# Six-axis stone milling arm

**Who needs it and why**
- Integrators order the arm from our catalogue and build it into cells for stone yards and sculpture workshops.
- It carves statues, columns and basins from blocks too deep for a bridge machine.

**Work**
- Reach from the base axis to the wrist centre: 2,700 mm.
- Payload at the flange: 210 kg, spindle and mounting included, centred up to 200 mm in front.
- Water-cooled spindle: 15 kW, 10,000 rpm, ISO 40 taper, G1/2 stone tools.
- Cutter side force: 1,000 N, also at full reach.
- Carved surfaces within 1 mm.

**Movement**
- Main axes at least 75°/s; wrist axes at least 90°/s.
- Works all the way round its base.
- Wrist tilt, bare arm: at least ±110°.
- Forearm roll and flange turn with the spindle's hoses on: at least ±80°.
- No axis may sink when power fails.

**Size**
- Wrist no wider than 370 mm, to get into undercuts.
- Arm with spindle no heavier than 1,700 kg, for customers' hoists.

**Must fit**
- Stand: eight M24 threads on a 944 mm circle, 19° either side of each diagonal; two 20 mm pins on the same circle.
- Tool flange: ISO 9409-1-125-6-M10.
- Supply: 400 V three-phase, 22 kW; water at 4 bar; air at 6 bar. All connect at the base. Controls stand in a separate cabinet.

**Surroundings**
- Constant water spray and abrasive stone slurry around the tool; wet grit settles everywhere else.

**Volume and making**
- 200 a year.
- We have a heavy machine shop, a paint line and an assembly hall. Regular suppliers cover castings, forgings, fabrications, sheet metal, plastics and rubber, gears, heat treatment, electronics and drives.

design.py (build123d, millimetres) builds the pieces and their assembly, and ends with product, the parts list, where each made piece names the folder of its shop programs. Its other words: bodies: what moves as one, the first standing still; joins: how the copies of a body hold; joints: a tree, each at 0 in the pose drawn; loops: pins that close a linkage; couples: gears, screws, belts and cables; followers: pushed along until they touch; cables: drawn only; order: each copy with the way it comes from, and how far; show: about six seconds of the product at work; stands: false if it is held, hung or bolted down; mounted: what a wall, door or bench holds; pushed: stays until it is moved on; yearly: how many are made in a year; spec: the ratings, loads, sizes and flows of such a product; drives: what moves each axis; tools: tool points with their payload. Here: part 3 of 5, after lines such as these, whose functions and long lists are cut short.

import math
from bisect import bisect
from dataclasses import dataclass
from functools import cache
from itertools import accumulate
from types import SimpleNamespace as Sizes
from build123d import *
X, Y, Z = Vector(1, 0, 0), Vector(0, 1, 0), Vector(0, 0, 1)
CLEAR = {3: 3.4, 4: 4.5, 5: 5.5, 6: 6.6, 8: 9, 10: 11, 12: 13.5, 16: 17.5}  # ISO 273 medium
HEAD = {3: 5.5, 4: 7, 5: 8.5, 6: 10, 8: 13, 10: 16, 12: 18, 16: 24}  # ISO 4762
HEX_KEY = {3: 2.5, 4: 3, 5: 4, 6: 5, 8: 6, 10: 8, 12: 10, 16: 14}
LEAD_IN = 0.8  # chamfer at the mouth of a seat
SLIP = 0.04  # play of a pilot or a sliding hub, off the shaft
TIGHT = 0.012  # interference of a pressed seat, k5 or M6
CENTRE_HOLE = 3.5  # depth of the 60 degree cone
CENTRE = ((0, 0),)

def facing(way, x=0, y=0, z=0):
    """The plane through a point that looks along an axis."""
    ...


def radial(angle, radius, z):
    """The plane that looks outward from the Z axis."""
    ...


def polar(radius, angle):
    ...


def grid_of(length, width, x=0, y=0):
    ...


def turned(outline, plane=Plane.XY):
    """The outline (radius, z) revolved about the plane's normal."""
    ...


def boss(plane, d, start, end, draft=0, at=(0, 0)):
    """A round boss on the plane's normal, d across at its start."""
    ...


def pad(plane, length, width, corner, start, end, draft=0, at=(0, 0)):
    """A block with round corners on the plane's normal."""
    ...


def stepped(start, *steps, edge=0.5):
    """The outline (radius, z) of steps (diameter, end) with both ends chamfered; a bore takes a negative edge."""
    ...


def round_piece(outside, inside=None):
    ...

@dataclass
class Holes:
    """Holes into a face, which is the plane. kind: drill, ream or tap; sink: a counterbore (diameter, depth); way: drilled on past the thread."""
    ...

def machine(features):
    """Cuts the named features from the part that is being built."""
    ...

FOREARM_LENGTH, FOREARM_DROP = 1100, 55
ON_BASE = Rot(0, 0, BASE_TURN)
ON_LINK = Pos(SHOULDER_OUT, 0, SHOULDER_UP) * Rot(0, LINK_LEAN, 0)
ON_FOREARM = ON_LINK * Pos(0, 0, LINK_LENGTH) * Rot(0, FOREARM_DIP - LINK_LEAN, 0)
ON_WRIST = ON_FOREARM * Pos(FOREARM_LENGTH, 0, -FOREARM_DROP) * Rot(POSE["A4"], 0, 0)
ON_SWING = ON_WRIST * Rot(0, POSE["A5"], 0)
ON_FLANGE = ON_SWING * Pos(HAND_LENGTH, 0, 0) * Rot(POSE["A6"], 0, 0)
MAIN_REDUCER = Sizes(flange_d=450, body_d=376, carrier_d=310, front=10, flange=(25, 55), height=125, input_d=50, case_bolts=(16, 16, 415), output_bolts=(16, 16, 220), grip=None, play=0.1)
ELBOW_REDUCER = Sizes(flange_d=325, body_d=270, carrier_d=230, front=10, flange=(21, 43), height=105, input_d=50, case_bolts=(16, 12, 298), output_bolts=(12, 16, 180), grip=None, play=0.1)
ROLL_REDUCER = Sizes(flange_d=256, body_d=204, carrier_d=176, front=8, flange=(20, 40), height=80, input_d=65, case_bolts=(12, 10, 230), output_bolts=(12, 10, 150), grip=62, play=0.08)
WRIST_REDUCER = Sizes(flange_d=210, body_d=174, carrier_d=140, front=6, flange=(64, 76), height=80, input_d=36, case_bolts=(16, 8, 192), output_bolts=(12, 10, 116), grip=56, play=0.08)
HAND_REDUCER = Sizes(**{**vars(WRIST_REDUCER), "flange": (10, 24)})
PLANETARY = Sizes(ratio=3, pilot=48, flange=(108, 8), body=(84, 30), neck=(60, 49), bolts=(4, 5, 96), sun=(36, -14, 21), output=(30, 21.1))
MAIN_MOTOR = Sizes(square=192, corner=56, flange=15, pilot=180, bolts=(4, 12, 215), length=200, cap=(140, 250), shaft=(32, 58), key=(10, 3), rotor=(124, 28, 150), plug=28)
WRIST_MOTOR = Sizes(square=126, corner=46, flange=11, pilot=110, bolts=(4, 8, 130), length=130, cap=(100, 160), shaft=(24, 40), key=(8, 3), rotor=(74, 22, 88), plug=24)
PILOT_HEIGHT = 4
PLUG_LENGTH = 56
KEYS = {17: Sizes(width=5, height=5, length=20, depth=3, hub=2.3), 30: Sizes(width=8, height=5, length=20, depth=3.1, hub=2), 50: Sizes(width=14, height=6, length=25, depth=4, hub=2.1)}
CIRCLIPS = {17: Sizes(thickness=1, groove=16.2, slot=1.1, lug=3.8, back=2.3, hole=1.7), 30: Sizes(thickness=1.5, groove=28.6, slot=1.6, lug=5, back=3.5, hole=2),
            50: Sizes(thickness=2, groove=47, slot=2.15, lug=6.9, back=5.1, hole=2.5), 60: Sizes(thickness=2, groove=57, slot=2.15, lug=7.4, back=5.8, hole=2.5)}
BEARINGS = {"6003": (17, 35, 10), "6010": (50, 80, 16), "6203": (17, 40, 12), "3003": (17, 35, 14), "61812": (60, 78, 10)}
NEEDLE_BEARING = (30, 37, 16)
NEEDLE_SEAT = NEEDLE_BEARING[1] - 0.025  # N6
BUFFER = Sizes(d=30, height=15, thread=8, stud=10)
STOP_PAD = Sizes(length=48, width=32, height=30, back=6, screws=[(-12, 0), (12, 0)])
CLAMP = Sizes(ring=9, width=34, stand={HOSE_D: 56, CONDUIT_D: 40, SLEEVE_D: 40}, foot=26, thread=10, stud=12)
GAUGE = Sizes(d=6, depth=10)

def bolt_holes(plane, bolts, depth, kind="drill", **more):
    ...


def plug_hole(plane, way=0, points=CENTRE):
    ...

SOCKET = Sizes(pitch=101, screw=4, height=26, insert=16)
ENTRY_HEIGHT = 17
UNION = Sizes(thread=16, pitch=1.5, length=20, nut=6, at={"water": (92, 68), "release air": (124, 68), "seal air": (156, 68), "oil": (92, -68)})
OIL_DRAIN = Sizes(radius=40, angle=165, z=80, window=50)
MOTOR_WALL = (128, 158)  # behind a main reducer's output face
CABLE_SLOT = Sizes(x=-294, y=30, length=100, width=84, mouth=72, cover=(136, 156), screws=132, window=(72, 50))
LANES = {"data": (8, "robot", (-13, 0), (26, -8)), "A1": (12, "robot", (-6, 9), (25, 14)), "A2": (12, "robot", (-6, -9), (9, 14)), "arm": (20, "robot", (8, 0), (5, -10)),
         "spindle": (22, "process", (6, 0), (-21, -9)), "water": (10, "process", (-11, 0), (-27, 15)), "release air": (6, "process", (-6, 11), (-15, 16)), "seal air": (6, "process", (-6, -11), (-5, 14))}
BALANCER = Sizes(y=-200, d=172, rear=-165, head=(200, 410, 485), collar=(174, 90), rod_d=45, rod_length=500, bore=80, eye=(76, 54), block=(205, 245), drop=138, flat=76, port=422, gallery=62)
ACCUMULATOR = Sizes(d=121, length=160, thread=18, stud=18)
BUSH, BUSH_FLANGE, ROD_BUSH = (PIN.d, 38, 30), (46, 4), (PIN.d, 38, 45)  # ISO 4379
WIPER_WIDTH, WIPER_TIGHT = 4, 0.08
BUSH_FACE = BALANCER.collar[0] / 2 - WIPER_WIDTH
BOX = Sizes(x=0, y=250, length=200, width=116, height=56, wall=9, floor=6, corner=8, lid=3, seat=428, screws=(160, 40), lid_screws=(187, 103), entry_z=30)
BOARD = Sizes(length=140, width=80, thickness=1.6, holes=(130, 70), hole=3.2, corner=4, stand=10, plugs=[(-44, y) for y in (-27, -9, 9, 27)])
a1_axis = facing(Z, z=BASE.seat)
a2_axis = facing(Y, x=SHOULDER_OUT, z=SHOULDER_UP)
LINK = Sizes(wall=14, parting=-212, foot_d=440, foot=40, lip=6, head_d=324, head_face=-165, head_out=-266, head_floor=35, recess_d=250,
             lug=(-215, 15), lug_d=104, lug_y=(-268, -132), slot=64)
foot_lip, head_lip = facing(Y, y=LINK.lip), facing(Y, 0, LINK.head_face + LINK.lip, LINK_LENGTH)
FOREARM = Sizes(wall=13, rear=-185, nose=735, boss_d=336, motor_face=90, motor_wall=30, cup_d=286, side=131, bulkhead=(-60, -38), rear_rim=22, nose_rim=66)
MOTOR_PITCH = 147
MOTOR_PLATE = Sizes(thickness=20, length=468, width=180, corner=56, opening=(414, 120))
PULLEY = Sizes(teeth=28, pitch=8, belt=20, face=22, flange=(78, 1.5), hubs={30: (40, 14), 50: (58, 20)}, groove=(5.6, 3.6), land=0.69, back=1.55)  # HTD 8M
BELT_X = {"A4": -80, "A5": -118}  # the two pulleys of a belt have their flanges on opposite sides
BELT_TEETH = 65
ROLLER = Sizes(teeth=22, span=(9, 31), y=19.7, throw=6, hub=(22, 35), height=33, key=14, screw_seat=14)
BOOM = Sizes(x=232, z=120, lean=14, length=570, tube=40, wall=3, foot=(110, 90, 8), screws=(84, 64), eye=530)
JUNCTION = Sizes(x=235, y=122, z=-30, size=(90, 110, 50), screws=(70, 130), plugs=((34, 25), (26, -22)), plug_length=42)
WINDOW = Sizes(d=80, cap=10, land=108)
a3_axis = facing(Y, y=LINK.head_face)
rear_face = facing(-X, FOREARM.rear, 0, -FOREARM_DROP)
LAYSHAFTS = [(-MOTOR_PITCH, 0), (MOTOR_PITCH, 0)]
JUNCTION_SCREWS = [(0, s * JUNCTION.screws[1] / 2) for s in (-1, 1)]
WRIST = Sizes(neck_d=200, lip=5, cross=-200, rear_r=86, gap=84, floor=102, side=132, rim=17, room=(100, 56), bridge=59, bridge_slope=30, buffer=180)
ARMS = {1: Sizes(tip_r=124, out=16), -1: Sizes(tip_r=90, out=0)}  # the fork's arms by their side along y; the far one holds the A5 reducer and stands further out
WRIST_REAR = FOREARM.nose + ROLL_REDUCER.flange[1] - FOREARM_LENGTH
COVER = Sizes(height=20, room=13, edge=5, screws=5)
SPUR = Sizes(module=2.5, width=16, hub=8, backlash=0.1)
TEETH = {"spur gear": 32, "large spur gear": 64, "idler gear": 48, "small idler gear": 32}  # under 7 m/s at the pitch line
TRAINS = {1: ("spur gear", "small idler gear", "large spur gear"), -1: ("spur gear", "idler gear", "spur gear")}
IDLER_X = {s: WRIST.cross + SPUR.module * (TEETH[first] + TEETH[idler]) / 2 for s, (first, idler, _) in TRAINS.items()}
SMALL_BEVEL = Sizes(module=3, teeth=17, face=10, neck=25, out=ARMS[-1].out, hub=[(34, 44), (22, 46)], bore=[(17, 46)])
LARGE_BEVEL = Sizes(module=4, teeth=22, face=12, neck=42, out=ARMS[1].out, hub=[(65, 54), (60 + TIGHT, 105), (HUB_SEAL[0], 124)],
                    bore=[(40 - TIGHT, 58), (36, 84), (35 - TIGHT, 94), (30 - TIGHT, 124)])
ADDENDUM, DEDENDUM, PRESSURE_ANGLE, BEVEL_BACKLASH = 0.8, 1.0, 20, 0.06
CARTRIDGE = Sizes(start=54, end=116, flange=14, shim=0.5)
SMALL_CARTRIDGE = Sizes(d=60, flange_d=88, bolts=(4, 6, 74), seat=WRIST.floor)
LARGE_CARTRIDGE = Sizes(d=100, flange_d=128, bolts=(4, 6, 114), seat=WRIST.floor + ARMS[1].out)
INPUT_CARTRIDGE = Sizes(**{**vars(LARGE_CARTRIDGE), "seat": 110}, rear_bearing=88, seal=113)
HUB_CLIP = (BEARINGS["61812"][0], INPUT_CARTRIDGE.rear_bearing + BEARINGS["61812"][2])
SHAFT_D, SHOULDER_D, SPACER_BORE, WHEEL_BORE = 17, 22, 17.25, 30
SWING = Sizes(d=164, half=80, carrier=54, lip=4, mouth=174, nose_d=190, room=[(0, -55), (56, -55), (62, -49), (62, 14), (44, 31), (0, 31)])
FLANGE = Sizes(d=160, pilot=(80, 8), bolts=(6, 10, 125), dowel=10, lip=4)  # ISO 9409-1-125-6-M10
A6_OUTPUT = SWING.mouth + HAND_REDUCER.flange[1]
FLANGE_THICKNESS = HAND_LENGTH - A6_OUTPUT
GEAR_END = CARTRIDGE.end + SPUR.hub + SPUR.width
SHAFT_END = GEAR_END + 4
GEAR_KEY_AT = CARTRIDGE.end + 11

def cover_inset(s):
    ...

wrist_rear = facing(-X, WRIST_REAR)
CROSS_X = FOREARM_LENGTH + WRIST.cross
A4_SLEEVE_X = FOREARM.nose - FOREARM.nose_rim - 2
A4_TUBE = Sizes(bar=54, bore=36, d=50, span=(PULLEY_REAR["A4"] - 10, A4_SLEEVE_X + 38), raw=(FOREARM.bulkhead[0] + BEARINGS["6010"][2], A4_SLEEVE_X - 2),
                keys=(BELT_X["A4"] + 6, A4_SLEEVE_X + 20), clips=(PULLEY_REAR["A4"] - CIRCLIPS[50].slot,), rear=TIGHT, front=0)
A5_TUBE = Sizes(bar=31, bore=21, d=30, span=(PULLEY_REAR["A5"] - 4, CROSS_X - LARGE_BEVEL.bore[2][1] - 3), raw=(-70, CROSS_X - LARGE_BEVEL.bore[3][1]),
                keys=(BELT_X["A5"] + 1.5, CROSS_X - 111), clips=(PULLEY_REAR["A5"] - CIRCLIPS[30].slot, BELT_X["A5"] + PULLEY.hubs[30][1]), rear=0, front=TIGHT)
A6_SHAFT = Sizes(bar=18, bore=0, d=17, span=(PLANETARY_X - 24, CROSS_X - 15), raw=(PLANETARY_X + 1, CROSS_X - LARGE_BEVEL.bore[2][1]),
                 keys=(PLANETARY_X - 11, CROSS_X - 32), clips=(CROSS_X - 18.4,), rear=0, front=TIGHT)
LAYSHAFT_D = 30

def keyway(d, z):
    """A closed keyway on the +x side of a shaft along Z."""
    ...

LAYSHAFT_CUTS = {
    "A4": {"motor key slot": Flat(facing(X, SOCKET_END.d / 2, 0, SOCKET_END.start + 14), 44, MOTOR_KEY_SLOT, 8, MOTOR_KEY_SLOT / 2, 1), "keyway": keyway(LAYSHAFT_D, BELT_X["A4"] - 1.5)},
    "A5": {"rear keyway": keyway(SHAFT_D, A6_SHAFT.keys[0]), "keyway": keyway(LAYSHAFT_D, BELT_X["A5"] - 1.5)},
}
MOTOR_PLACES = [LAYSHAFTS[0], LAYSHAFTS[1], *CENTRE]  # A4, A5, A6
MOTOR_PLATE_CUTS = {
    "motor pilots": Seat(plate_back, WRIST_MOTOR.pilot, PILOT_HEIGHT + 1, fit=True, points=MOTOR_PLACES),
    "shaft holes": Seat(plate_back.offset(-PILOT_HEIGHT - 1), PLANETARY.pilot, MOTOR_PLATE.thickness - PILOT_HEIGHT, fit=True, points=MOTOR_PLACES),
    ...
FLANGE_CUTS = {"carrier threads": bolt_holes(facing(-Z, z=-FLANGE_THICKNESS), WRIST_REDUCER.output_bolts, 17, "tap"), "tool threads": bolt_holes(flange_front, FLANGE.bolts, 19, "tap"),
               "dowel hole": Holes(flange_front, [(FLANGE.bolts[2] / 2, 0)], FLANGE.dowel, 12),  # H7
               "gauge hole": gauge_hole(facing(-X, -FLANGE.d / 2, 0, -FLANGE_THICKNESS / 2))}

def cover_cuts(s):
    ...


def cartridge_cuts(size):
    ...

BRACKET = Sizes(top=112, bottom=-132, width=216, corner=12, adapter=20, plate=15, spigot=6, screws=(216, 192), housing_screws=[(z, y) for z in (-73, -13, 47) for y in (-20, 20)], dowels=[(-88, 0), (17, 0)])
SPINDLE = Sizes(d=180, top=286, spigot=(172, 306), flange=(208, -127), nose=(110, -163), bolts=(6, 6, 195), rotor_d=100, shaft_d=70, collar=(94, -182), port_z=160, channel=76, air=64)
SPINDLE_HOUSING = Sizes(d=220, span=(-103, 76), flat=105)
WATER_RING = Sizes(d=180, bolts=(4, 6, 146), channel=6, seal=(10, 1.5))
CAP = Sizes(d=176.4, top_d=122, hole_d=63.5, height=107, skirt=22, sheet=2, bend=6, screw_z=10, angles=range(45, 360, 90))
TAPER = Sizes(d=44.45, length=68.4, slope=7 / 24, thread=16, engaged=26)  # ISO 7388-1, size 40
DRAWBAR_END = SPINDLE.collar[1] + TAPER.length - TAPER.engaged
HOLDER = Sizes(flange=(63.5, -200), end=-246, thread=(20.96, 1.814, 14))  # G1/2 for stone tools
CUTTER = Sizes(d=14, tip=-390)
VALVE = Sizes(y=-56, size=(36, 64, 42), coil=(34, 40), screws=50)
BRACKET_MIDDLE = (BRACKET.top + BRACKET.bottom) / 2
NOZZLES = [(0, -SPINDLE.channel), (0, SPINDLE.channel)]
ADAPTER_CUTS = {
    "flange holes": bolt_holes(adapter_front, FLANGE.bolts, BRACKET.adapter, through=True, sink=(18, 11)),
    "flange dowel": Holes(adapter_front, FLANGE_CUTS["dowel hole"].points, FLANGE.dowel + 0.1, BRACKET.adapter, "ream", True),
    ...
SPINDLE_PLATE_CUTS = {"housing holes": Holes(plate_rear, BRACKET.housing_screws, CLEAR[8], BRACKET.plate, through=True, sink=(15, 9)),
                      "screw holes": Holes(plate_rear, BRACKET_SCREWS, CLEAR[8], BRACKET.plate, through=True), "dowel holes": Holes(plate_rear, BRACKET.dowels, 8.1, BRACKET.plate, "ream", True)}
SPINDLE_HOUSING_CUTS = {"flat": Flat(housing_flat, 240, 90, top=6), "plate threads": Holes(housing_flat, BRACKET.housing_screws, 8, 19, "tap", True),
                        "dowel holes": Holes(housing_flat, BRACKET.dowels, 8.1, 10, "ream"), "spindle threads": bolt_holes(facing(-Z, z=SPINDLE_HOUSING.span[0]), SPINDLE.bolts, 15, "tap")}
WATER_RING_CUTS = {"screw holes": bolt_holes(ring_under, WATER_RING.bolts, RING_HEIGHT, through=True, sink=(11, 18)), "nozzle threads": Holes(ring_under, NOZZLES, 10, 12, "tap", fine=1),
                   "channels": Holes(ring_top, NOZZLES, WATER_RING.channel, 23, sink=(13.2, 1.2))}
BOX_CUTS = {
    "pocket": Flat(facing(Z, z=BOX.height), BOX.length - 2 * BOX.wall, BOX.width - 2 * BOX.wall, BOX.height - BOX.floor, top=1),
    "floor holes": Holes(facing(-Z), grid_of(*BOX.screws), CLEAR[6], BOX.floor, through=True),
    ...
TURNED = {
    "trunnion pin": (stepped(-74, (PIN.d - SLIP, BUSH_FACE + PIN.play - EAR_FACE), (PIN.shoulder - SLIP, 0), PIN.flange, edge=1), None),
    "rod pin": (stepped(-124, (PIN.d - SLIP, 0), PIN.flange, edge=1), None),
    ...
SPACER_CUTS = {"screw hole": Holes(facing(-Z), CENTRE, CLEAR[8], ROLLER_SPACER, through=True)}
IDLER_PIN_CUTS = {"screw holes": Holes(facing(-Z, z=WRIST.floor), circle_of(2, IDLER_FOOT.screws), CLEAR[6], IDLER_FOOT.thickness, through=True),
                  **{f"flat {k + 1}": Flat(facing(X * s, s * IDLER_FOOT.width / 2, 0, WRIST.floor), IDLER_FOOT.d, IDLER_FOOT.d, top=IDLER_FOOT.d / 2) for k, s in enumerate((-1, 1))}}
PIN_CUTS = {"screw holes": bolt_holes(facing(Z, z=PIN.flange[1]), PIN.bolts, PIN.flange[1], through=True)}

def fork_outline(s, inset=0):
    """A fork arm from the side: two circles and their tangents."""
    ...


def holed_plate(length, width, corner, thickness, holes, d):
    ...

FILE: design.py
BOOM_CUTS = {"eye bolt hole": Holes(facing(X, BOOM.tube / 2, 0, BOOM.eye), CENTRE, CLEAR[8], BOOM.tube, through=True)}


def make_boom():
    with BuildPart() as boom:
        with BuildSketch(Plane.XY.offset(-BOOM.tube)):
            RectangleRounded(BOOM.tube, BOOM.tube, BOOM.wall + 1)
            RectangleRounded(BOOM.tube - 2 * BOOM.wall, BOOM.tube - 2 * BOOM.wall, 1, mode=Mode.SUBTRACT)
        extrude(amount=BOOM.length + BOOM.tube)
        split(bisect_by=Plane.XY.rotated((0, -BOOM.lean, 0)))
        machine(BOOM_CUTS)
    return boom.part


# ---------------------------------------------------------------- milled pieces


def make_motor_plate():
    with BuildPart() as plate:
        with BuildSketch():
            RectangleRounded(MOTOR_PLATE.length, MOTOR_PLATE.width, MOTOR_PLATE.corner)
        extrude(amount=MOTOR_PLATE.thickness)
        machine(MOTOR_PLATE_CUTS)
    return plate.part


def wrist_cover(s):
    with BuildPart() as cover:
        extrude(fork_outline(s, cover_inset(s)), COVER.height)
        fillet(cover.edges().group_by(Axis.Z)[-1], COVER.edge)
        extrude(fork_outline(s, WRIST.rim), COVER.room, mode=Mode.SUBTRACT)
        machine(cover_cuts(s))
    return cover.part


def make_wrist_cover():
    return wrist_cover(-1)


def make_large_wrist_cover():
    return wrist_cover(1)


def make_converter_box():
    with BuildPart() as box:
        with BuildSketch():
            RectangleRounded(BOX.length, BOX.width, BOX.corner)
        extrude(amount=BOX.height)
        machine(BOX_CUTS)
    return box.part


def bracket_outline():
    with BuildSketch() as outline:
        with Locations((BRACKET_MIDDLE, 0)):
            RectangleRounded(BRACKET.top - BRACKET.bottom, BRACKET.width, BRACKET.corner)
    return outline.sketch


def make_adapter_plate():
    with BuildPart() as plate:
        extrude(bracket_outline(), BRACKET.adapter)
        with BuildSketch():
            Circle((FLANGE.pilot[0] - SLIP) / 2)
        extrude(amount=-BRACKET.spigot)
        machine(ADAPTER_CUTS)
    return plate.part


def make_spindle_plate():
    with BuildPart() as plate:
        extrude(bracket_outline(), BRACKET.plate)
        machine(SPINDLE_PLATE_CUTS)
    return plate.part


# ---------------------------------------------------------------- turned pieces, shafts and gears


def circlip_groove(d, z):
    return round_piece(stepped(z, (d + 2, z + CIRCLIPS[d].slot), edge=0), stepped(z, (CIRCLIPS[d].groove, z + CIRCLIPS[d].slot), edge=0))


def centre_hole(z, way):
    return turned([(0, z), (CENTRE_HOLE * math.tan(math.radians(30)), z), (0, z + way * CENTRE_HOLE)])


def hub_keyway(d, start, end, key=None):
    key = key or KEYS[round(d)]
    with BuildPart() as slot:
        with Locations((0, 0, start)):
            Box(d / 2 + key.hub, key.width, end - start, align=(Align.MIN, Align.CENTER, Align.MIN))
    return slot.part


def lathe_piece(name, features={}, *grooves):
    outside, inside = TURNED[name]
    with BuildPart() as piece:
        add(round_piece(outside, inside and [*inside, *([] if inside[-1][0] else [(0, outside[-1][1])])]))
        machine(features)
        for groove in grooves:
            add(groove, mode=Mode.SUBTRACT)
    return piece.part


def make_trunnion_pin():
    return lathe_piece("trunnion pin", PIN_CUTS)


def make_rod_pin():
    return lathe_piece("rod pin", PIN_CUTS, centre_hole(TURNED["rod pin"][0][0][1], 1))


def layshaft(axis):
    return lathe_piece(f"{axis} layshaft", LAYSHAFT_CUTS[axis], circlip_groove(LAYSHAFT_D, BELT_X[axis] + PULLEY.face / 2))


def make_a4_layshaft():
    return layshaft("A4")


def make_a5_layshaft():
    return layshaft("A5")


def make_roller_spacer():
    return lathe_piece("roller spacer", SPACER_CUTS)


def make_bearing_spacer():
    return lathe_piece("bearing spacer")


def make_idler_pin():
    return lathe_piece("idler pin", IDLER_PIN_CUTS, circlip_groove(SHAFT_D, GEAR_END - 1))


def make_small_cartridge():
    return lathe_piece("small cartridge", cartridge_cuts(SMALL_CARTRIDGE))


def make_large_cartridge():
    return lathe_piece("large cartridge", cartridge_cuts(LARGE_CARTRIDGE))


def make_input_cartridge():
    return lathe_piece("input cartridge", cartridge_cuts(INPUT_CARTRIDGE))


def make_tool_flange():
    return lathe_piece("tool flange", FLANGE_CUTS)


def make_spindle_housing():
    return lathe_piece("spindle housing", SPINDLE_HOUSING_CUTS)


def make_water_ring():
    return lathe_piece("water ring", WATER_RING_CUTS)


def shaft_cuts(size):
    return {f"keyway {k + 1}": keyway(size.d, z) for k, z in enumerate(size.keys)}


def shaft_outline(size):
    return stepped(size.span[0], (size.d + size.rear, size.raw[0]), (size.bar, size.raw[1]), (size.d + size.front, size.span[1]), edge=LEAD_IN)


def drive_shaft(size):
    with BuildPart() as shaft:
        add(round_piece(shaft_outline(size), [(size.bore / 2, z) for z in size.span]))
        add([circlip_groove(size.d, z) for z in size.clips], mode=Mode.SUBTRACT)
        machine(shaft_cuts(size))
    return shaft.part


def make_a4_tube():
    with BuildPart() as tube:
        add(drive_shaft(A4_TUBE))
        add(boss(Plane.XY.offset(A4_TUBE.span[0]), NEEDLE_SEAT, 0, NEEDLE_BEARING[2]), mode=Mode.SUBTRACT)
    return tube.part


def make_a5_tube():
    return drive_shaft(A5_TUBE)

def make_a6_shaft():
    return drive_shaft(A6_SHAFT)


def half_gap(module, teeth, radius, backlash):
    """Half the angle, in radians, of the gap between two involute teeth at a radius. The gap is wider than the tooth by the backlash of the mesh."""
    pitch, pressure = module * teeth / 2, math.radians(PRESSURE_ANGLE)
    involute = lambda a: math.tan(a) - a
    return math.pi / 2 / teeth + backlash / 4 / pitch - involute(pressure) + involute(math.acos(min(pitch * math.cos(pressure) / radius, 1)))


def spur_wheel(name, *keyways):
    blank, teeth = lathe_piece(name, {}, *keyways), TEETH[name]
    pitch = SPUR.module * teeth / 2
    radii = [pitch + SPUR.module * h for h in (-1.25, -1, -0.6, -0.2, 0.2, 0.6, 1.1)]
    flank = [polar(r, math.degrees(half_gap(SPUR.module, teeth, r, SPUR.backlash))) for r in radii]
    other = [(x, -y) for x, y in flank]
    with BuildSketch() as gap:
        with BuildLine():
            Spline(flank)
            Line(flank[-1], other[-1])
            Spline(other)
            Line(other[0], flank[0])
        make_face()
    with BuildPart() as wheel:
        add(blank)
        with BuildSketch(Plane.XY.offset(GEAR_END - SPUR.width)):
            with PolarLocations(0, teeth, 180 / teeth):
                add(gap.sketch)
        extrude(amount=SPUR.width, mode=Mode.SUBTRACT)
    return wheel.part


def make_spur_gear():
    return spur_wheel("spur gear", hub_keyway(SHAFT_D, CARTRIDGE.end, GEAR_END))


def make_large_spur_gear():
    return spur_wheel("large spur gear", hub_keyway(WHEEL_BORE, CARTRIDGE.end, GEAR_END))


def make_idler_gear():
    return spur_wheel("idler gear")


def make_small_idler_gear():
    return spur_wheel("small idler gear")


def back_cone(size, height):
    """The point (radius, z) of a mitre gear's back cone at a height over the pitch line."""
    pitch = size.module * size.teeth / 2
    return pitch + height / math.sqrt(2), pitch - height / math.sqrt(2)


def bevel_flank(size):
    """One flank of the gap on +x, at the back cone, from root to tip."""
    teeth = size.teeth * math.sqrt(2)
    pitch, points = size.module * teeth / 2, []
    for h in (-DEDENDUM, -0.55, -0.2, 0.15, 0.5, ADDENDUM + 0.25):
        along, across = polar(pitch + h * size.module, math.degrees(half_gap(size.module, teeth, pitch + h * size.module, BEVEL_BACKLASH)))
        r, z = back_cone(size, along - pitch)
        points.append(Vector(r, across, z))
    return points


def bevel_outline(size, bored=False):
    """Outside and inside of a mitre gear's blank: with a hub and a bore, or on its own shaft."""
    front = round(back_cone(size, 0)[1] - size.face / math.sqrt(2), 1)
    tip, back = back_cone(size, ADDENDUM * size.module), back_cone(size, -DEDENDUM * size.module - 1)
    steps = size.hub if bored else [(size.neck, CARTRIDGE.start - 2), (SHOULDER_D, CARTRIDGE.start), (SHAFT_D + TIGHT, CARTRIDGE.end + size.out - 0.5), (SHAFT_D - TIGHT, SHAFT_END + size.out)]
    outside = [(tip[0] * front / tip[1], front), tip, back, (steps[0][0] / 2, back[1]), *stepped(back[1], *steps, edge=LEAD_IN)[2:]]
    return outside, stepped(front, *size.bore, edge=-0.5) if bored else None


def bevel_gear(size, bored=False):
    flank = bevel_flank(size)
    gap = [*flank, *(Vector(p.X, -p.Y, p.Z) for p in flank[::-1])]
    cutter = Solid.make_loft([Wire.make_polygon([p * scale for p in gap]) for scale in (0.6, 1.1)], ruled=True)
    with BuildPart() as gear:
        add(round_piece(*bevel_outline(size, bored)))
        with PolarLocations(0, size.teeth, 180 / size.teeth):
            add(cutter, mode=Mode.SUBTRACT)
        if bored:
            add(hub_keyway(size.bore[-1][0], 0, size.bore[-1][1]), mode=Mode.SUBTRACT)
        else:
            add([circlip_groove(SHAFT_D, GEAR_END + size.out), centre_hole(SHAFT_END + size.out, -1), *keyway(SHAFT_D, GEAR_KEY_AT + size.out).cutters()], mode=Mode.SUBTRACT)
    return gear.part


def make_small_bevel_gear():
    return bevel_gear(SMALL_BEVEL, bored=True)


def make_large_bevel_gear():
    with BuildPart() as gear:
        add(bevel_gear(LARGE_BEVEL, bored=True))
        add(circlip_groove(*HUB_CLIP), mode=Mode.SUBTRACT)
    return gear.part


def make_small_bevel_shaft():
    return bevel_gear(SMALL_BEVEL)


def make_large_bevel_shaft():
    return bevel_gear(LARGE_BEVEL)


# ---------------------------------------------------------------- bought units

RUN = 0.1  # running play inside a bought unit


def sleeve(bore, d, start, end, edge=0):
    return round_piece(stepped(start, (d, end), edge=edge), stepped(start, (bore, end), edge=-edge))


def case_holes(size):
    return bolt_holes(facing(-Z, z=size.flange[0]), size.case_bolts, size.flange[1] - size.flange[0], through=True)


def carrier_holes(size):
    """Threads in the output face, or sunk holes for screws that pass through from behind."""
    back = size.height - 4
    if size.grip:
        return bolt_holes(facing(Z, z=back), size.output_bolts, back, through=True, sink=(HEAD[size.output_bolts[1]] + 1, back - size.grip))
    return bolt_holes(facing(-Z), size.output_bolts, 30, "tap")


carrier_drain = plug_hole(facing(-Z), MAIN_REDUCER.height, [polar(OIL_DRAIN.radius, -OIL_DRAIN.angle)])


def carrier_outline(size, play):
    """The carrier steps out between its two main bearings."""
    race = (size.carrier_d + size.body_d) / 2
    return [(size.carrier_d + play, size.front + 8 - play / 2), (race + play, size.height - 16 + play / 2), (size.carrier_d + play, size.height)]


@cache
def make_reducer_case(name):
    size = REDUCERS[name]
    with BuildPart() as case:
        add(round_piece(stepped(size.front, (size.body_d - size.play, size.flange[0]), (size.flange_d, size.flange[1]), (size.body_d - size.play, size.height), edge=1), stepped(size.front, *carrier_outline(size, RUN / 2), edge=0)))
        add(case_holes(size).cutters(), mode=Mode.SUBTRACT)
    return case.part


@cache
def make_reducer_carrier(name):
    size = REDUCERS[name]
    with BuildPart() as carrier:
        add(round_piece(stepped(0, *carrier_outline(size, -size.play)[:2], (size.carrier_d - size.play, size.height - 4), edge=1)))
        add(round_piece(stepped(12 - RUN, (size.input_d + RUN, 20 - RUN), (size.input_d + 10 + RUN, 36 + RUN), (size.input_d + RUN, size.height), edge=0)), mode=Mode.SUBTRACT)
        if name == "A4":
            Cylinder(A4_TUBE.bore / 2, size.height, mode=Mode.SUBTRACT)
        add(carrier_holes(size).cutters(), mode=Mode.SUBTRACT)
        if name == "main":
            add(carrier_drain.cutters(), mode=Mode.SUBTRACT)
    return carrier.part


REDUCERS = {"main": MAIN_REDUCER, "A3": ELBOW_REDUCER, "A4": ROLL_REDUCER, "A5": WRIST_REDUCER, "A6": HAND_REDUCER}
MOTOR_AT = {"main": MOTOR_WALL[1], "A3": FOREARM.motor_face - LINK.head_face}


@cache
def make_reducer_input(name):
    d = REDUCERS[name].input_d
    core = lambda *steps: round_piece(stepped(12, (d, 20), (d + 10, 36), *steps, edge=1))
    with BuildPart() as shaft:
        if name == "A5":
            shift = ARMS[1].out - SWING.carrier
            add(core((d, CARTRIDGE.end + shift), (WHEEL_BORE - TIGHT, SHAFT_END + shift)))
            add([circlip_groove(WHEEL_BORE, GEAR_END + shift), *keyway(WHEEL_BORE, GEAR_KEY_AT + shift).cutters()], mode=Mode.SUBTRACT)
        else:
            if name in MOTOR_AT:
                bore, end, depth, key = MAIN_MOTOR.shaft[0], MOTOR_AT[name] - 6, MAIN_MOTOR.shaft[1] - 4, Sizes(width=MAIN_MOTOR.key[0], hub=MAIN_MOTOR.key[1] + 0.3)
            elif name == "A4":
                bore, end, depth, key = A4_TUBE.d + SLIP, FOREARM_LENGTH + WRIST_REAR - A4_SLEEVE_X, 40, None
            else:
                bore, end, depth, key = SHAFT_D + TIGHT, A6_OUTPUT - CARTRIDGE.end - 0.5, 29, None
            add(core((d, end)))
            add([boss(Plane.XY, bore, end - depth, end), hub_keyway(bore, end - depth, end, key)], mode=Mode.SUBTRACT)
        if name == "A4":
            Cylinder(A4_TUBE.bore / 2, 2 * ROLL_REDUCER.height, mode=Mode.SUBTRACT)
    return shaft.part


planetary_holes = bolt_holes(facing(Z, z=PLANETARY.flange[1]), PLANETARY.bolts, PLANETARY.flange[1], through=True)


def planetary_shaft(d, start, end, play=0):
    return round_piece(stepped(start - play, (d + play, end - 14 - play), (d + 12 + play, end - 6 + play), (d + play, end + play), edge=0))


def make_planetary_case():
    with BuildPart() as case:
        add(round_piece(stepped(-PILOT_HEIGHT, (PLANETARY.pilot - SLIP, 0), PLANETARY.flange, PLANETARY.body, PLANETARY.neck)))
        add([planetary_shaft(*PLANETARY.sun, RUN), planetary_shaft(*PLANETARY.output, PLANETARY.neck[1], RUN), boss(Plane.XY, PLANETARY.output[0], 0, PLANETARY.neck[1])], mode=Mode.SUBTRACT)
        add(planetary_holes.cutters(), mode=Mode.SUBTRACT)
    return case.part


def make_planetary_sun():
    (_, start, end), bore = PLANETARY.sun, WRIST_MOTOR.shaft[0]
    with BuildPart() as sun:
        add(planetary_shaft(*PLANETARY.sun))
        add([boss(Plane.XY, bore, start, end), hub_keyway(bore, start, end, Sizes(width=WRIST_MOTOR.key[0], hub=WRIST_MOTOR.key[1] + 0.3))], mode=Mode.SUBTRACT)
    return sun.part


def make_planetary_carrier():
    start, end = PLANETARY.output[1], PLANETARY.neck[1]
    with BuildPart() as carrier:
        add(planetary_shaft(*PLANETARY.output, end))
        add([boss(Plane.XY, SHAFT_D + SLIP, start + 2, end), hub_keyway(SHAFT_D, start + 2, end)], mode=Mode.SUBTRACT)
    return carrier.part


def motor_plugs(size):
    """Where the power and the resolver lead leave a motor's angled plugs, toward +y."""
    return [(size.square / 2 + size.plug / 2 + 6, PLUG_LENGTH - 20, size.length - 18 - k * (size.plug + 8)) for k in (1, 0)]


MOTORS = {"main": MAIN_MOTOR, "wrist": WRIST_MOTOR}


@cache
def make_motor_stator(name):
    size = MOTORS[name]
    gap_d, start, end = size.rotor
    with BuildPart() as stator:
        with BuildSketch():
            RectangleRounded(size.square, size.square, size.square / 12)
        extrude(amount=size.flange)
        for z0, z1, inset in ((size.flange, start + 6, 0), (start + 6, end - 6, 3), (end - 6, size.length, 0)):
            with BuildSketch(Plane.XY.offset(z0)) as frame:
                Rectangle(size.square - 2 * inset, size.square - 2 * inset)
                chamfer(frame.vertices(), size.corner - inset / 2)
            extrude(amount=z1 - z0)
        add(round_piece(stepped(size.length - 6, size.cap, edge=6)))
        add(round_piece(stepped(-PILOT_HEIGHT, (size.pilot - 2 * SLIP, 1))))
        for x, y, z in motor_plugs(size):
            add(boss(facing(X, 0, y - PLUG_LENGTH + size.plug / 2, z), size.plug - 4, size.square / 2 - 4, x))
            add(boss(facing(Y, x, y, z), size.plug, -PLUG_LENGTH, 0))
        add(round_piece(stepped(-PILOT_HEIGHT, (size.shaft[0] + 3 + RUN, start - RUN), (gap_d + 2, end + RUN), (size.shaft[0] + 3 + RUN, end + 12), (gap_d + 2, size.length - 6),
                                (16, size.length + 4), (52, size.cap[1] - 6), edge=0)), mode=Mode.SUBTRACT)
        add(motor_holes(name).cutters(), mode=Mode.SUBTRACT)
    return stator.part


def motor_holes(name):
    return bolt_holes(facing(Z, z=MOTORS[name].flange), MOTORS[name].bolts, MOTORS[name].flange, through=True)


@cache
def make_motor_rotor(name):
    size = MOTORS[name]
    (gap_d, start, end), (d, length), (width, proud) = size.rotor, size.shaft, size.key
    with BuildPart() as rotor:
        add(round_piece(stepped(-length, (d - SLIP, -PILOT_HEIGHT), (d + 3, start), (gap_d, end), (d + 3, size.length - 8), (12, size.cap[1] - 8), edge=1)))
        with BuildSketch(facing(X, z=-length / 2 - 3)):
            SlotOverall(length - 12, width - SLIP)
        extrude(amount=d / 2 + proud)
    return rotor.part


@cache
def make_motor_brake(name):
    size = MOTORS[name]
    return sleeve(size.shaft[0] + 4, size.rotor[0] + 2, size.rotor[2] + 12, size.length - 6)


@cache
def make_motor_resolver(name):
    return sleeve(13, 52, MOTORS[name].length + 4, MOTORS[name].cap[1] - 6)


@cache
def make_inner_ring(name):
    bore, d, width = BEARINGS[name]
    land = bore + (d - bore) * 0.3
    return round_piece(stepped(0, (land, width * 0.3), (land + 2, width * 0.7), (land, width), edge=0), stepped(0, (bore, width), edge=-0.4))


@cache
def make_outer_ring(name):
    """With its balls and seals, which lie under the ring's faces."""
    bore, d, width = BEARINGS[name]
    land, ring = bore + (d - bore) * 0.3 + RUN, d - (d - bore) * 0.26
    race = stepped(0.5, (land, width * 0.3 - RUN / 2), (land + 2, width * 0.7 + RUN / 2), (land, width - 0.5), edge=0)
    return round_piece(stepped(0, (d, width), edge=0.4), [(ring / 2, 0), (ring / 2, 0.5), *race, (ring / 2, width - 0.5), (ring / 2, width)])


def make_needle_bearing():
    return sleeve(NEEDLE_BEARING[0] + SLIP, NEEDLE_BEARING[1], 0, NEEDLE_BEARING[2], 0.5)


def make_shaft_seal(bore, d, width):
    r, rim = bore / 2, d / 2
    return turned([(r + 2, 0), (rim - 0.6, 0), (rim, 0.8), (rim, width - 0.8), (rim - 0.6, width), (rim - 2, width), (rim - 2, 2), (r + 3, 2), (r + 3, width - 1), (r + 1, width - 1), (r, width - 2)])


def make_window_cap():
    """Its closed face is z = 0."""
    with BuildPart() as cap:
        add(round_piece(stepped(-WINDOW.cap, (WINDOW.d, 0), edge=LEAD_IN)))
        add(boss(Plane.XY, WINDOW.d - 5, -WINDOW.cap, -2), mode=Mode.SUBTRACT)
    return cap.part


def pitch_radius(teeth):
    return teeth * PULLEY.pitch / 2 / math.pi


def belt_grooves(teeth):
    width, depth = PULLEY.groove
    with BuildSketch() as grooves:
        with PolarLocations(pitch_radius(teeth) - PULLEY.land, teeth):
            SlotOverall(2 * depth, width)
    return grooves.sketch


def make_pulley(bore):
    """The middle of its teeth is z = 0; flange and hub lie on +z."""
    (flange_d, flange), half, hub = PULLEY.flange, PULLEY.face / 2, PULLEY.hubs[bore]
    with BuildPart() as pulley:
        add(round_piece(stepped(-half, (2 * (pitch_radius(PULLEY.teeth) - PULLEY.land), half), (flange_d, half + flange), hub), stepped(-half, (bore + SLIP, hub[1]), edge=-0.3)))
        extrude(belt_grooves(PULLEY.teeth), half, both=True, mode=Mode.SUBTRACT)
        add(hub_keyway(bore, -half, hub[1]), mode=Mode.SUBTRACT)
    return pulley.part


def belt_line(out=0):
    """The line so far outside the belt's cords: from the tube's pulley at x = 0 round the layshaft's pulley and over the roller."""
    wheels = [(Vector(x, y), pitch_radius(teeth) + out) for x, y, teeth in ((0, 0, PULLEY.teeth), (MOTOR_PITCH, 0, PULLEY.teeth), (MOTOR_PITCH / 2 + ROLLER.throw, ROLLER.y, ROLLER.teeth))]
    runs = []
    for (a, a_radius), (b, b_radius) in zip(wheels, wheels[1:] + wheels[:1]):
        side = (b - a).normalized().rotate(Axis.Z, -math.degrees(math.acos((a_radius - b_radius) / (b - a).length)))
        runs.append((a + side * a_radius, b + side * b_radius))
    with BuildLine() as line:
        for (start, end), (onward, _) in zip(runs, runs[1:] + runs[:1]):
            Line(start, end)
            TangentArc(end, onward, tangent=end - start)
    return line.wire()


@cache
def belt_teeth():
    """The root of each tooth, with x pointing out of the belt."""
    cords = belt_line()
    return [Plane(cords @ (k / BELT_TEETH), x_dir=(cords % (k / BELT_TEETH)).cross(Z), z_dir=Z).location * Pos(-PULLEY.land, 0) for k in range(BELT_TEETH)]


def make_belt():
    back, land, teeth = belt_line(PULLEY.back), belt_line(-PULLEY.land), belt_teeth()
    with BuildPart() as belt:
        with BuildSketch():
            make_face(back.edges())
            make_face(land.edges(), mode=Mode.SUBTRACT)
            with Locations(teeth):
                Polygon((1, -2.6), (1, 2.6), (-1.6, 2.4), (-3.2, 1), (-3.2, -1), (-1.6, -2.4), align=None)
        extrude(amount=PULLEY.belt / 2, both=True)
    return belt.part


def roller_race(play):
    start, end = ROLLER.span
    return stepped(start - 2, (ROLLER.hub[1] + play, start + 6 - play), (ROLLER.hub[1] + 4 + play, end - 6 + play), (ROLLER.hub[1] + play, ROLLER.height), edge=0)


def make_roller_hub():
    with BuildPart() as hub:
        add([boss(Plane.XY, ROLLER.hub[0], 0, ROLLER.span[0] - 2), Pos(ROLLER.throw, 0) * round_piece(roller_race(0))])
        add(boss(Plane.XY, CLEAR[8], 0, ROLLER.height), mode=Mode.SUBTRACT)
    return with_socket(hub.part, ROLLER.key, ROLLER.height, ROLLER.height - ROLLER.screw_seat)


def make_tension_roller():
    with BuildPart() as roller:
        add(boss(Plane.XY, 2 * (pitch_radius(ROLLER.teeth) - PULLEY.land), *ROLLER.span))
        extrude(belt_grooves(ROLLER.teeth), ROLLER.height, mode=Mode.SUBTRACT)
        add(round_piece(roller_race(RUN)), mode=Mode.SUBTRACT)
    return roller.part


def make_key(d):
    with BuildPart() as key:
        with BuildSketch():
            SlotOverall(KEYS[d].length, KEYS[d].width)
        extrude(amount=KEYS[d].height)
    return key.part


def make_circlip(d):
    size = CIRCLIPS[d]
    inner, across = size.groove / 2, 2 * size.hole  # it sits on the groove's floor; from the middle to a plier hole
    with BuildPart() as ring:
        with BuildSketch() as flat:
            with Locations((0, 0.2 * size.back)):
                Circle(inner + 0.8 * size.back)  # off centre: the ring thins towards its lugs
            with Locations((-across, -0.6 * inner), (across, -0.6 * inner)):
                Rectangle(across, inner + size.lug, align=(Align.CENTER, Align.MAX))
            Circle(inner + size.lug, mode=Mode.INTERSECT)
            Circle(inner, mode=Mode.SUBTRACT)
            Rectangle(across, inner + 2 * size.lug, align=(Align.CENTER, Align.MAX), mode=Mode.SUBTRACT)
            fillet(flat.vertices(), 0.15 * size.back)
            down = math.sqrt((inner + size.lug - size.hole) ** 2 - across**2)
            with Locations((-across, -down), (across, -down)):
                Circle(size.hole / 2, mode=Mode.SUBTRACT)  # for the pliers
        extrude(amount=size.thickness)
    return ring.part


def with_socket(blank, across, top, depth):
    with BuildPart() as screw:
        add(blank)
        with BuildSketch(Plane.XY.offset(top)):
            RegularPolygon(across / 2, 6, major_radius=False)
        extrude(amount=-depth, mode=Mode.SUBTRACT)
    return screw.part


@cache
def make_screw(d, length):
    return with_socket(round_piece(stepped(-length, (d, 0), (HEAD[d], d), edge=d / 12)), HEX_KEY[d], d, d * 0.55)


def make_plug(size):
    return with_socket(round_piece(stepped(-size.length, (size.thread, 0), (size.collar, size.height))), size.key, size.height, size.key)


def make_dowel(d, length):
    return round_piece(stepped(0, (d, length), edge=1))


def make_taper_plug(size):
    return with_socket(round_piece(stepped(-size.length, (size.thread, 0))), size.key, 0, size.length / 2)


def make_gauge_cap():
    return round_piece(stepped(2 - GAUGE.depth, (GAUGE.d + 0.08, 0), (GAUGE.d + 3, 1.5)))


def make_buffer():
    with BuildPart() as buffer:
        add(round_piece(stepped(-BUFFER.stud, (BUFFER.thread, 0), (BUFFER.d, BUFFER.height), edge=0)))
        fillet(buffer.edges().sort_by(Axis.Z)[-1], 3)
    return buffer.part


def make_stop_pad():
    with BuildPart() as block:
        add(pad(Plane.XY, STOP_PAD.length, STOP_PAD.width, 4, 0, STOP_PAD.height))
        machine({"screw holes": Holes(facing(Z, z=STOP_PAD.height), STOP_PAD.screws, CLEAR[6], STOP_PAD.height, through=True, sink=(11, STOP_PAD.height - STOP_PAD.back))})
    return block.part


def hexagon_piece(across, height, bore, *rounds):
    """A hexagon on z = 0 with round ends (diameter, start, end) and a bore."""
    with BuildPart() as piece:
        with BuildSketch():
            RegularPolygon(across / 2, 6, major_radius=False)
        extrude(amount=height)
        for d, start, end in rounds:
            add(boss(Plane.XY, d, start, end))
        add(boss(Plane.XY, *bore), mode=Mode.SUBTRACT)
    return piece.part


def make_standoff():
    return hexagon_piece(5.5, BOARD.stand, (3, 3, BOARD.stand), (3, -5, 0))


def make_hose_gland():
    return hexagon_piece(76, 16, (52, -15, 50), (63, -15, 0), (76, 16, 50))


def make_gland_nut():
    return hexagon_piece(72, 8, (63, 0, 8))


def make_eye_nut():
    return hexagon_piece(13, 6.8, (8, 0, 6.8))


def make_push_in_fitting():
    return hexagon_piece(14, 6, (6, -8, 20), (10, -8, 0), (13, 6, 20))


def make_bulkhead_union():
    return hexagon_piece(24, 6, (8, -UNION.length, 20), (UNION.thread, -UNION.length, 0), (18, 6, 20))


def make_drain_stopper():
    return round_piece(stepped(-18, (8, 0), (14, 12)))


def make_union_nut():
    return hexagon_piece(24, UNION.nut, (UNION.thread, 0, UNION.nut))


def make_earth_lug():
    with BuildPart() as lug:
        add([sleeve(6.4, 14, 0, 1), pad(Plane.XY, 7, 6, 1, 0, 1, at=(8.5, 0)), pad(Plane.XY, 3, 6, 1, 0, 7, at=(10.5, 0))])
        add(boss(facing(X, z=7), 7, 10, 22))
    return lug.part


def make_harness_grommet():
    length, width = CABLE_SLOT.window
    with BuildPart() as grommet:
        for lip, start, end in ((1.5, -3, 0), (0, 0, BOX.lid), (5, BOX.lid, 16)):
            add(pad(Plane.XY, length + 2 * lip, width + 2 * lip, 8 + lip, start, end))
        add([boss(Plane.XY, d, -3, 16, at=hole) for d, _, _, hole in LANES.values()], mode=Mode.SUBTRACT)
    return grommet.part


def make_socket(size, contacts):
    with BuildPart() as socket:
        add(holed_plate(*size.flange, 4, 4, grid_of(*size.holes), CLEAR[SOCKET.screw]))
        add(pad(Plane.XY, size.cutout[0] + 6, size.cutout[1] + 6, 5, 4, SOCKET.height))
        add(pad(Plane.XY, size.cutout[0] - 2, size.cutout[1] - 2, 4, -SOCKET.insert, 0))
        add(pad(Plane.XY, *size.cutout, 3, SOCKET.height - 8, SOCKET.height), mode=Mode.SUBTRACT)
        for x, columns, rows, pitches, d in contacts:
            with Locations((x, 0, SOCKET.height - 8)):
                with GridLocations(*pitches, columns, rows):
                    Hole(d / 2, 12)
    return socket.part


def make_cable_entry(size, leads):
    with BuildPart() as frame:
        add(holed_plate(*size.flange, 4, ENTRY_HEIGHT, grid_of(*size.holes), CLEAR[SOCKET.screw]))
        add([boss(Plane.XY, d, 0, ENTRY_HEIGHT, at=(x, 0)) for d, x in leads], mode=Mode.SUBTRACT)
    return frame.part


def make_hose_clamp(d):
    """Its stud points to -z and the hose runs along x."""
    with BuildPart() as clamp:
        add(round_piece(stepped(-CLAMP.stud, (CLAMP.thread, 0), (CLAMP.foot, CLAMP.stand[d] - d / 2 - 2))))
        add(facing(X, z=CLAMP.stand[d]) * sleeve(d + 2, d + 2 + 2 * CLAMP.ring, -CLAMP.width / 2, CLAMP.width / 2, 2))
    return clamp.part


def make_junction():
    length, width, height = JUNCTION.size
    with BuildPart() as box:
        add(holed_plate(30, JUNCTION.screws[1] + 20, 8, 6, JUNCTION_SCREWS, CLEAR[6]))
        add(pad(Plane.XY, length, width, 10, 0, height))
        fillet(box.edges().group_by(Axis.Z)[-1], 4)
        for d, x in JUNCTION.plugs:
            add(facing(-Y, x, -width / 2, height / 2) * round_piece(stepped(-1, (d - 4, 10), (d, 26), (d - 6, JUNCTION.plug_length), edge=1)))
    return box.part


accumulator_ports = [Holes(facing(X * s, x, 0, -BALANCER.drop), CENTRE, ACCUMULATOR.thread, 18, "tap", True, fine=1.5) for s, x in zip((-1, 1), BALANCER.block)]


def make_balancer_barrel():
    along, (head_d, head_start, head_end), middle = facing(X), BALANCER.head, sum(BALANCER.block) / 2
    with BuildPart() as barrel:
        add(along * round_piece(stepped(BALANCER.rear, (BALANCER.d, head_start), (head_d, head_end), edge=14)))
        add(pad(along, 2 * ACCUMULATOR.d, BALANCER.d, 1, BALANCER.block[0] - ACCUMULATOR.length, head_start, at=(-BALANCER.flat - ACCUMULATOR.d, 0)), mode=Mode.SUBTRACT)  # a flat over the accumulators
        add(boss(facing(Y), BALANCER.collar[1], -BALANCER.collar[0] / 2, BALANCER.collar[0] / 2))
        add(pad(along, 130, 70, 20, *BALANCER.block, at=(27 - BALANCER.drop, 0)))
        add(along * round_piece(stepped(50, (BALANCER.bore, head_start + 20), (BALANCER.rod_d + RUN, head_end), edge=0)), mode=Mode.SUBTRACT)
        # The oil way enters the rod side in the head, 35 past the piston's furthest place, and runs back along the wall to the accumulators
        add([boss(facing(Z, BALANCER.port), 12, 0, -BALANCER.gallery), boss(along, 14, middle - 7, BALANCER.port + 7, at=(-BALANCER.gallery, 0)),
             boss(facing(Z, middle), 12, -BALANCER.gallery, -BALANCER.drop), boss(along, 14, *BALANCER.block, at=(-BALANCER.drop, 0))], mode=Mode.SUBTRACT)
        add(boss(facing(Z, 60), 5, 0, -BALANCER.d), mode=Mode.SUBTRACT)  # breather of the dry side
        for s, port in zip((-1, 1), accumulator_ports):
            seat = stepped(BUSH_FACE - BUSH[2], (BUSH[1], BUSH_FACE - BUSH_FLANGE[1]), (BUSH_FLANGE[0], BALANCER.collar[0] / 2), edge=0)
            add([facing(Y * s) * round_piece(seat), *port.cutters()], mode=Mode.SUBTRACT)
    return barrel.part


def make_pin_bush():
    """Its flange's face is z = 0."""
    return round_piece(stepped(-BUSH[2], (BUSH[1], -BUSH_FLANGE[1]), (BUSH_FLANGE[0], 0)), stepped(-BUSH[2], (BUSH[0], 0), edge=-0.5))


def make_wiper(bore, d):
    """Its lip looks along +z."""
    r, rim = bore / 2, (d + WIPER_TIGHT) / 2
    return turned([(r + 1.5, 0), (rim - 0.4, 0), (rim, 0.4), (rim, WIPER_WIDTH), (rim - 1, WIPER_WIDTH), (rim - 1, 1.5), (r + 2, 1.5), (r + 0.8, WIPER_WIDTH), (r, WIPER_WIDTH - 0.6)])


def make_balancer_rod():
    with BuildPart() as rod:
        add(facing(-X) * round_piece(stepped(BUSH[1] / 2 + 8, (BALANCER.rod_d, BALANCER.rod_length - 40), (BALANCER.bore - RUN, BALANCER.rod_length))))
        add(facing(Y) * sleeve(BUSH[1], BALANCER.eye[0], -BALANCER.eye[1] / 2, BALANCER.eye[1] / 2, 1))
    return rod.part


def make_accumulator():
    with BuildPart() as vessel:
        add(boss(Plane.XY, ACCUMULATOR.d, 10, ACCUMULATOR.length - 10))
        fillet(vessel.edges().filter_by(GeomType.CIRCLE), 45)
        add(hexagon_piece(30, 12, (8, -ACCUMULATOR.stud, 8), (ACCUMULATOR.thread, -ACCUMULATOR.stud, 0), (20, 12, ACCUMULATOR.length)))
    return vessel.part


spindle_holes = bolt_holes(facing(-Z, z=SPINDLE.flange[1]), SPINDLE.bolts, SPINDLE_HOUSING.span[0] - SPINDLE.flange[1], through=True, sink=(11, 11))
SPINDLE_THREADS = {"ring": bolt_holes(facing(-Z, z=SPINDLE.flange[1]), WATER_RING.bolts, 14, "tap"),
                   **{f"cap {a}": Holes(radial(a, SPINDLE.spigot[0] / 2, SPINDLE.top + CAP.screw_z), CENTRE, 6, 12, "tap") for a in CAP.angles},
                   **{f"port {a}": Holes(radial(a, SPINDLE.d / 2, SPINDLE.port_z), CENTRE, 10, 12, "tap", fine=1) for a in (270, 90)},
                   "air ports": Holes(facing(Z, z=SPINDLE.spigot[1]), [(SPINDLE.air, 0), (-SPINDLE.air, 0)], 10, 12, "tap", fine=1)}


def make_spindle_stator():
    with BuildPart() as stator:
        add(round_piece(stepped(SPINDLE.nose[1], (SPINDLE.nose[0] - RUN, SPINDLE.flange[1]), (SPINDLE.flange[0], SPINDLE_HOUSING.span[0]), (SPINDLE.d - RUN, SPINDLE.top), SPINDLE.spigot, (90, SPINDLE.spigot[1] + 40), edge=1)))
        add(round_piece(stepped(SPINDLE.nose[1], (SPINDLE.shaft_d + RUN, -20 - RUN), (SPINDLE.rotor_d + 2, 180 + RUN), (50 + RUN, 252), edge=0)), mode=Mode.SUBTRACT)
        add([boss(Plane.XY, WATER_RING.channel, SPINDLE.flange[1], SPINDLE.port_z + 2, at=point) for point in NOZZLES], mode=Mode.SUBTRACT)
        add(boss(Plane.XY, SPINDLE.rotor_d, 260, 284), mode=Mode.SUBTRACT)  # the drawbar's release cylinder
        for x, z in ((SPINDLE.air, 276), (-SPINDLE.air, SPINDLE.flange[1] + 12)):  # air ways to that cylinder and to the gap round the shaft
            add([boss(facing(Z, x), 5, z - 3, SPINDLE.spigot[1]), boss(facing(X, z=z), 4, 0, x)], mode=Mode.SUBTRACT)
        machine({"flange": spindle_holes, **SPINDLE_THREADS})
    return stator.part


def steep_taper(length, thread_end):
    """From the gauge line up the cone and down the drawbar's thread."""
    top = SPINDLE.collar[1] + length
    return [(TAPER.d / 2, SPINDLE.collar[1]), ((TAPER.d - length * TAPER.slope) / 2, top), (TAPER.thread / 2, top), (TAPER.thread / 2, thread_end), (0, thread_end)]


def make_spindle_rotor():
    return round_piece(stepped(SPINDLE.collar[1], (SPINDLE.collar[0], SPINDLE.nose[1] - 1), (SPINDLE.shaft_d, -20), (SPINDLE.rotor_d, 180), (50, 250), edge=3), [*steep_taper(TAPER.length + 2, DRAWBAR_END), (0, 250)])


def make_tool_holder():
    (d, under), (thread, _, depth) = HOLDER.flange, HOLDER.thread
    return turned([(0, HOLDER.end + depth + 2), (thread / 2, HOLDER.end + depth + 2), (thread / 2, HOLDER.end), (15, HOLDER.end), (21, under), (d / 2, under), (d / 2, under + 4), (d / 2 - 4, under + 8), (d / 2, under + 12),
                   (d / 2, under + 15), (TAPER.d / 2, under + 15), *steep_taper(TAPER.length, DRAWBAR_END - 4)])


def make_cutter():
    with BuildPart() as cutter:
        add(round_piece(stepped(CUTTER.tip, (CUTTER.d, HOLDER.end), (HOLDER.thread[0], HOLDER.end + HOLDER.thread[2]), edge=0)))
        fillet(cutter.edges().sort_by(Axis.Z)[0], CUTTER.d / 2 - 1)
        with BuildSketch(Plane.XY.offset(HOLDER.end)):
            RegularPolygon(24 / 2, 6, major_radius=False)
        extrude(amount=-8)
    return cutter.part


jet = Plane((0, 0, -14)).rotated((0, math.degrees(math.atan2(SPINDLE.channel, SPINDLE.nose[1] - CUTTER.tip)), 0))  # aimed at the cutter's tip


def make_nozzle():
    with BuildPart() as nozzle:
        add(round_piece(stepped(-18, (16, 0), (10, 10))))
        with BuildSketch():
            RegularPolygon(17 / 2, 6, major_radius=False)
        extrude(amount=-6)
        add(boss(jet, 13, 0, -32, 5))
        add([boss(Plane.XY, 5, -16, 10), boss(jet, 3, 0, -32)], mode=Mode.SUBTRACT)
    return nozzle.part


def make_valve():
    length, width, height = VALVE.size
    with BuildPart() as valve:
        add(holed_plate(length, width, 4, height, ADAPTER_CUTS["valve threads"].points, CLEAR[5]))
        add(pad(Plane.XY, VALVE.coil[0], VALVE.coil[0], 6, height, height + VALVE.coil[1]))
    return valve.part


EYE = Sizes(radius=14, wire=4, centre=22, shank=50)
HOOK = Sizes(radius=13, wire=2.5, drum=(88, 46, 64))


def make_eye_bolt():
    with BuildPart() as bolt:
        add(round_piece(stepped(-EYE.shank, (8, 0), (20, 7))))
        with Locations(facing(Y, z=EYE.centre)):
            Torus(EYE.radius, EYE.wire)
    return bolt.part


def make_spring_balancer():
    d, width, drop = HOOK.drum
    with BuildPart() as balancer:
        add(boss(facing(Y, z=-drop), d, -width / 2, width / 2))
        fillet(balancer.edges().filter_by(GeomType.CIRCLE), 10)
        add(boss(facing(Y, z=-drop), 24, -width / 2 - 4, width / 2 + 4))
        add(boss(Plane.XY, 12, -drop - d / 2 - 8, -HOOK.radius))
        with Locations(facing(X)):
            Torus(HOOK.radius, HOOK.wire)
    return balancer.part


def make_boom_plug():
    with BuildPart() as plug:
        add(pad(Plane.XY, BOOM.tube, BOOM.tube, BOOM.wall + 1, 0, 4))
        add(pad(Plane.XY, BOOM.tube - 2 * BOOM.wall, BOOM.tube - 2 * BOOM.wall, 2, -12, 0))
    return plug.part


# ---------------------------------------------------------------- where each copy stands, and the body that carries it


def point(frame, x=0, y=0, z=0):
    return list((frame * Pos(x, y, z)).position)


def way(frame, x=0, y=0, z=1):
    return list(((frame * Pos(x, y, z)).position - frame.position).normalized())


def up(z):
    return Pos(0, 0, z)


def meshed(driver, frame, contact, teeth, driver_teeth=None):
    """The frame turned about its axis until a gap of its wheel meets a tooth of the driver's."""
    drives, follows = (math.degrees(math.atan2(p.Y, p.X)) for p in ((f.inverse() * contact).position for f in (driver, frame)))
    return frame * Rot(0, 0, (follows + (drives * (driver_teeth or teeth) + 180) / teeth) % (360 / teeth))


def in_belt(belt, frame, teeth):
    """The frame turned about its axis until a groove of its wheel takes the belt's nearest tooth."""
    tooth = min(((frame.inverse() * belt * place).position for place in belt_teeth()), key=abs)
    return frame * Rot(0, 0, math.degrees(math.atan2(tooth.Y, tooth.X)) % (360 / teeth))


def side_train(s, driver, bevel):
    """Cross shaft, idler and last wheel in one arm of the fork."""
    at, (first, middle, last) = lambda x: ON_WRIST * facing(Y * s, x, s * ARMS[s].out).location, (TEETH[name] for name in TRAINS[s])
    cross = meshed(driver, at(WRIST.cross), ON_WRIST * Pos(WRIST.cross - 1, s), bevel.teeth)
    idler = meshed(cross, at(IDLER_X[s]), at(IDLER_X[s] - 1), middle, first)
    return cross, idler, meshed(idler, at(0), at(-1), last, middle)


FLIP = Rot(180, 0, 0)
A1, A2, A3 = a1_axis.location, a2_axis.location, ON_FOREARM * a3_axis.location
A4 = ON_FOREARM * facing(-X, FOREARM_LENGTH + WRIST_REAR, 0, -FOREARM_DROP).location
A5, A6 = ON_WRIST * facing(Y, y=SWING.carrier).location, ON_SWING * facing(-X, A6_OUTPUT).location
CARRIERS = {"A1": ON_BASE * A1, "A2": ON_LINK * facing(Y).location, "A3": ON_LINK * head_lip.offset(-LINK.lip).location, "A4": ON_WRIST * wrist_rear.location,
            "A5": ON_SWING * facing(Y, y=SWING.carrier).location, "A6": ON_FLANGE * facing(-X, -FLANGE_THICKNESS).location}
SHAFTS = ON_FOREARM * facing(X, z=-FOREARM_DROP).location
BELTS = {"A4": SHAFTS * up(BELT_X["A4"]) * Rot(0, 0, 180), "A5": SHAFTS * up(BELT_X["A5"]) * FLIP}

LAY = {axis: in_belt(belt, SHAFTS * Pos(*place), PULLEY.teeth) for (axis, belt), place in zip(BELTS.items(), LAYSHAFTS)}
PLATE = ON_FOREARM * rear_face.location
BEVELS = ON_FOREARM * facing(-X, CROSS_X, 0, -FOREARM_DROP).location
A5_CROSS, A5_IDLER, A5_INPUT = side_train(1, BEVELS, LARGE_BEVEL)
A6_CROSS, A6_IDLER, A6_PIVOT = side_train(-1, BEVELS, SMALL_BEVEL)
A6_INPUT = meshed(A6_PIVOT, ON_SWING * facing(X).location, ON_SWING * Pos(1, -1), SMALL_BEVEL.teeth)
MAIN_MOTORS = [("column", "A1 rotor", A1 * up(MOTOR_WALL[1]) * Rot(0, 0, 90)), ("column", "A2 rotor", A2 * up(MOTOR_WALL[1]) * Rot(0, 0, 90)), ("forearm", "A3 rotor", A3 * up(MOTOR_AT["A3"]))]
WRIST_MOTORS = [("forearm", body, PLATE * Pos(*place, MOTOR_PLATE.thickness) * Rot(0, 0, 90)) for body, place in zip(("A4 rotor", "A5 rotor", "A6 rotor"), MOTOR_PLACES)]
CARTRIDGES = [("wrist", "A5 cross", ON_WRIST * facing(Y, WRIST.cross).location, LARGE_CARTRIDGE), ("wrist", "A6 cross", ON_WRIST * facing(-Y, WRIST.cross).location, SMALL_CARTRIDGE),
              ("wrist", "A6 pivot", ON_WRIST * facing(-Y).location, SMALL_CARTRIDGE), ("swing", "A6 input", ON_SWING * facing(X).location, SMALL_CARTRIDGE), ("wrist", "A5 tube", ON_WRIST * facing(-X, WRIST.cross).location, INPUT_CARTRIDGE)]
WHEELS = [("A5 cross", A5_CROSS), ("A6 cross", A6_CROSS), ("A6 pivot", A6_PIVOT)]
IDLERS = [("A5 idler", A5_IDLER), ("A6 idler", A6_IDLER)]
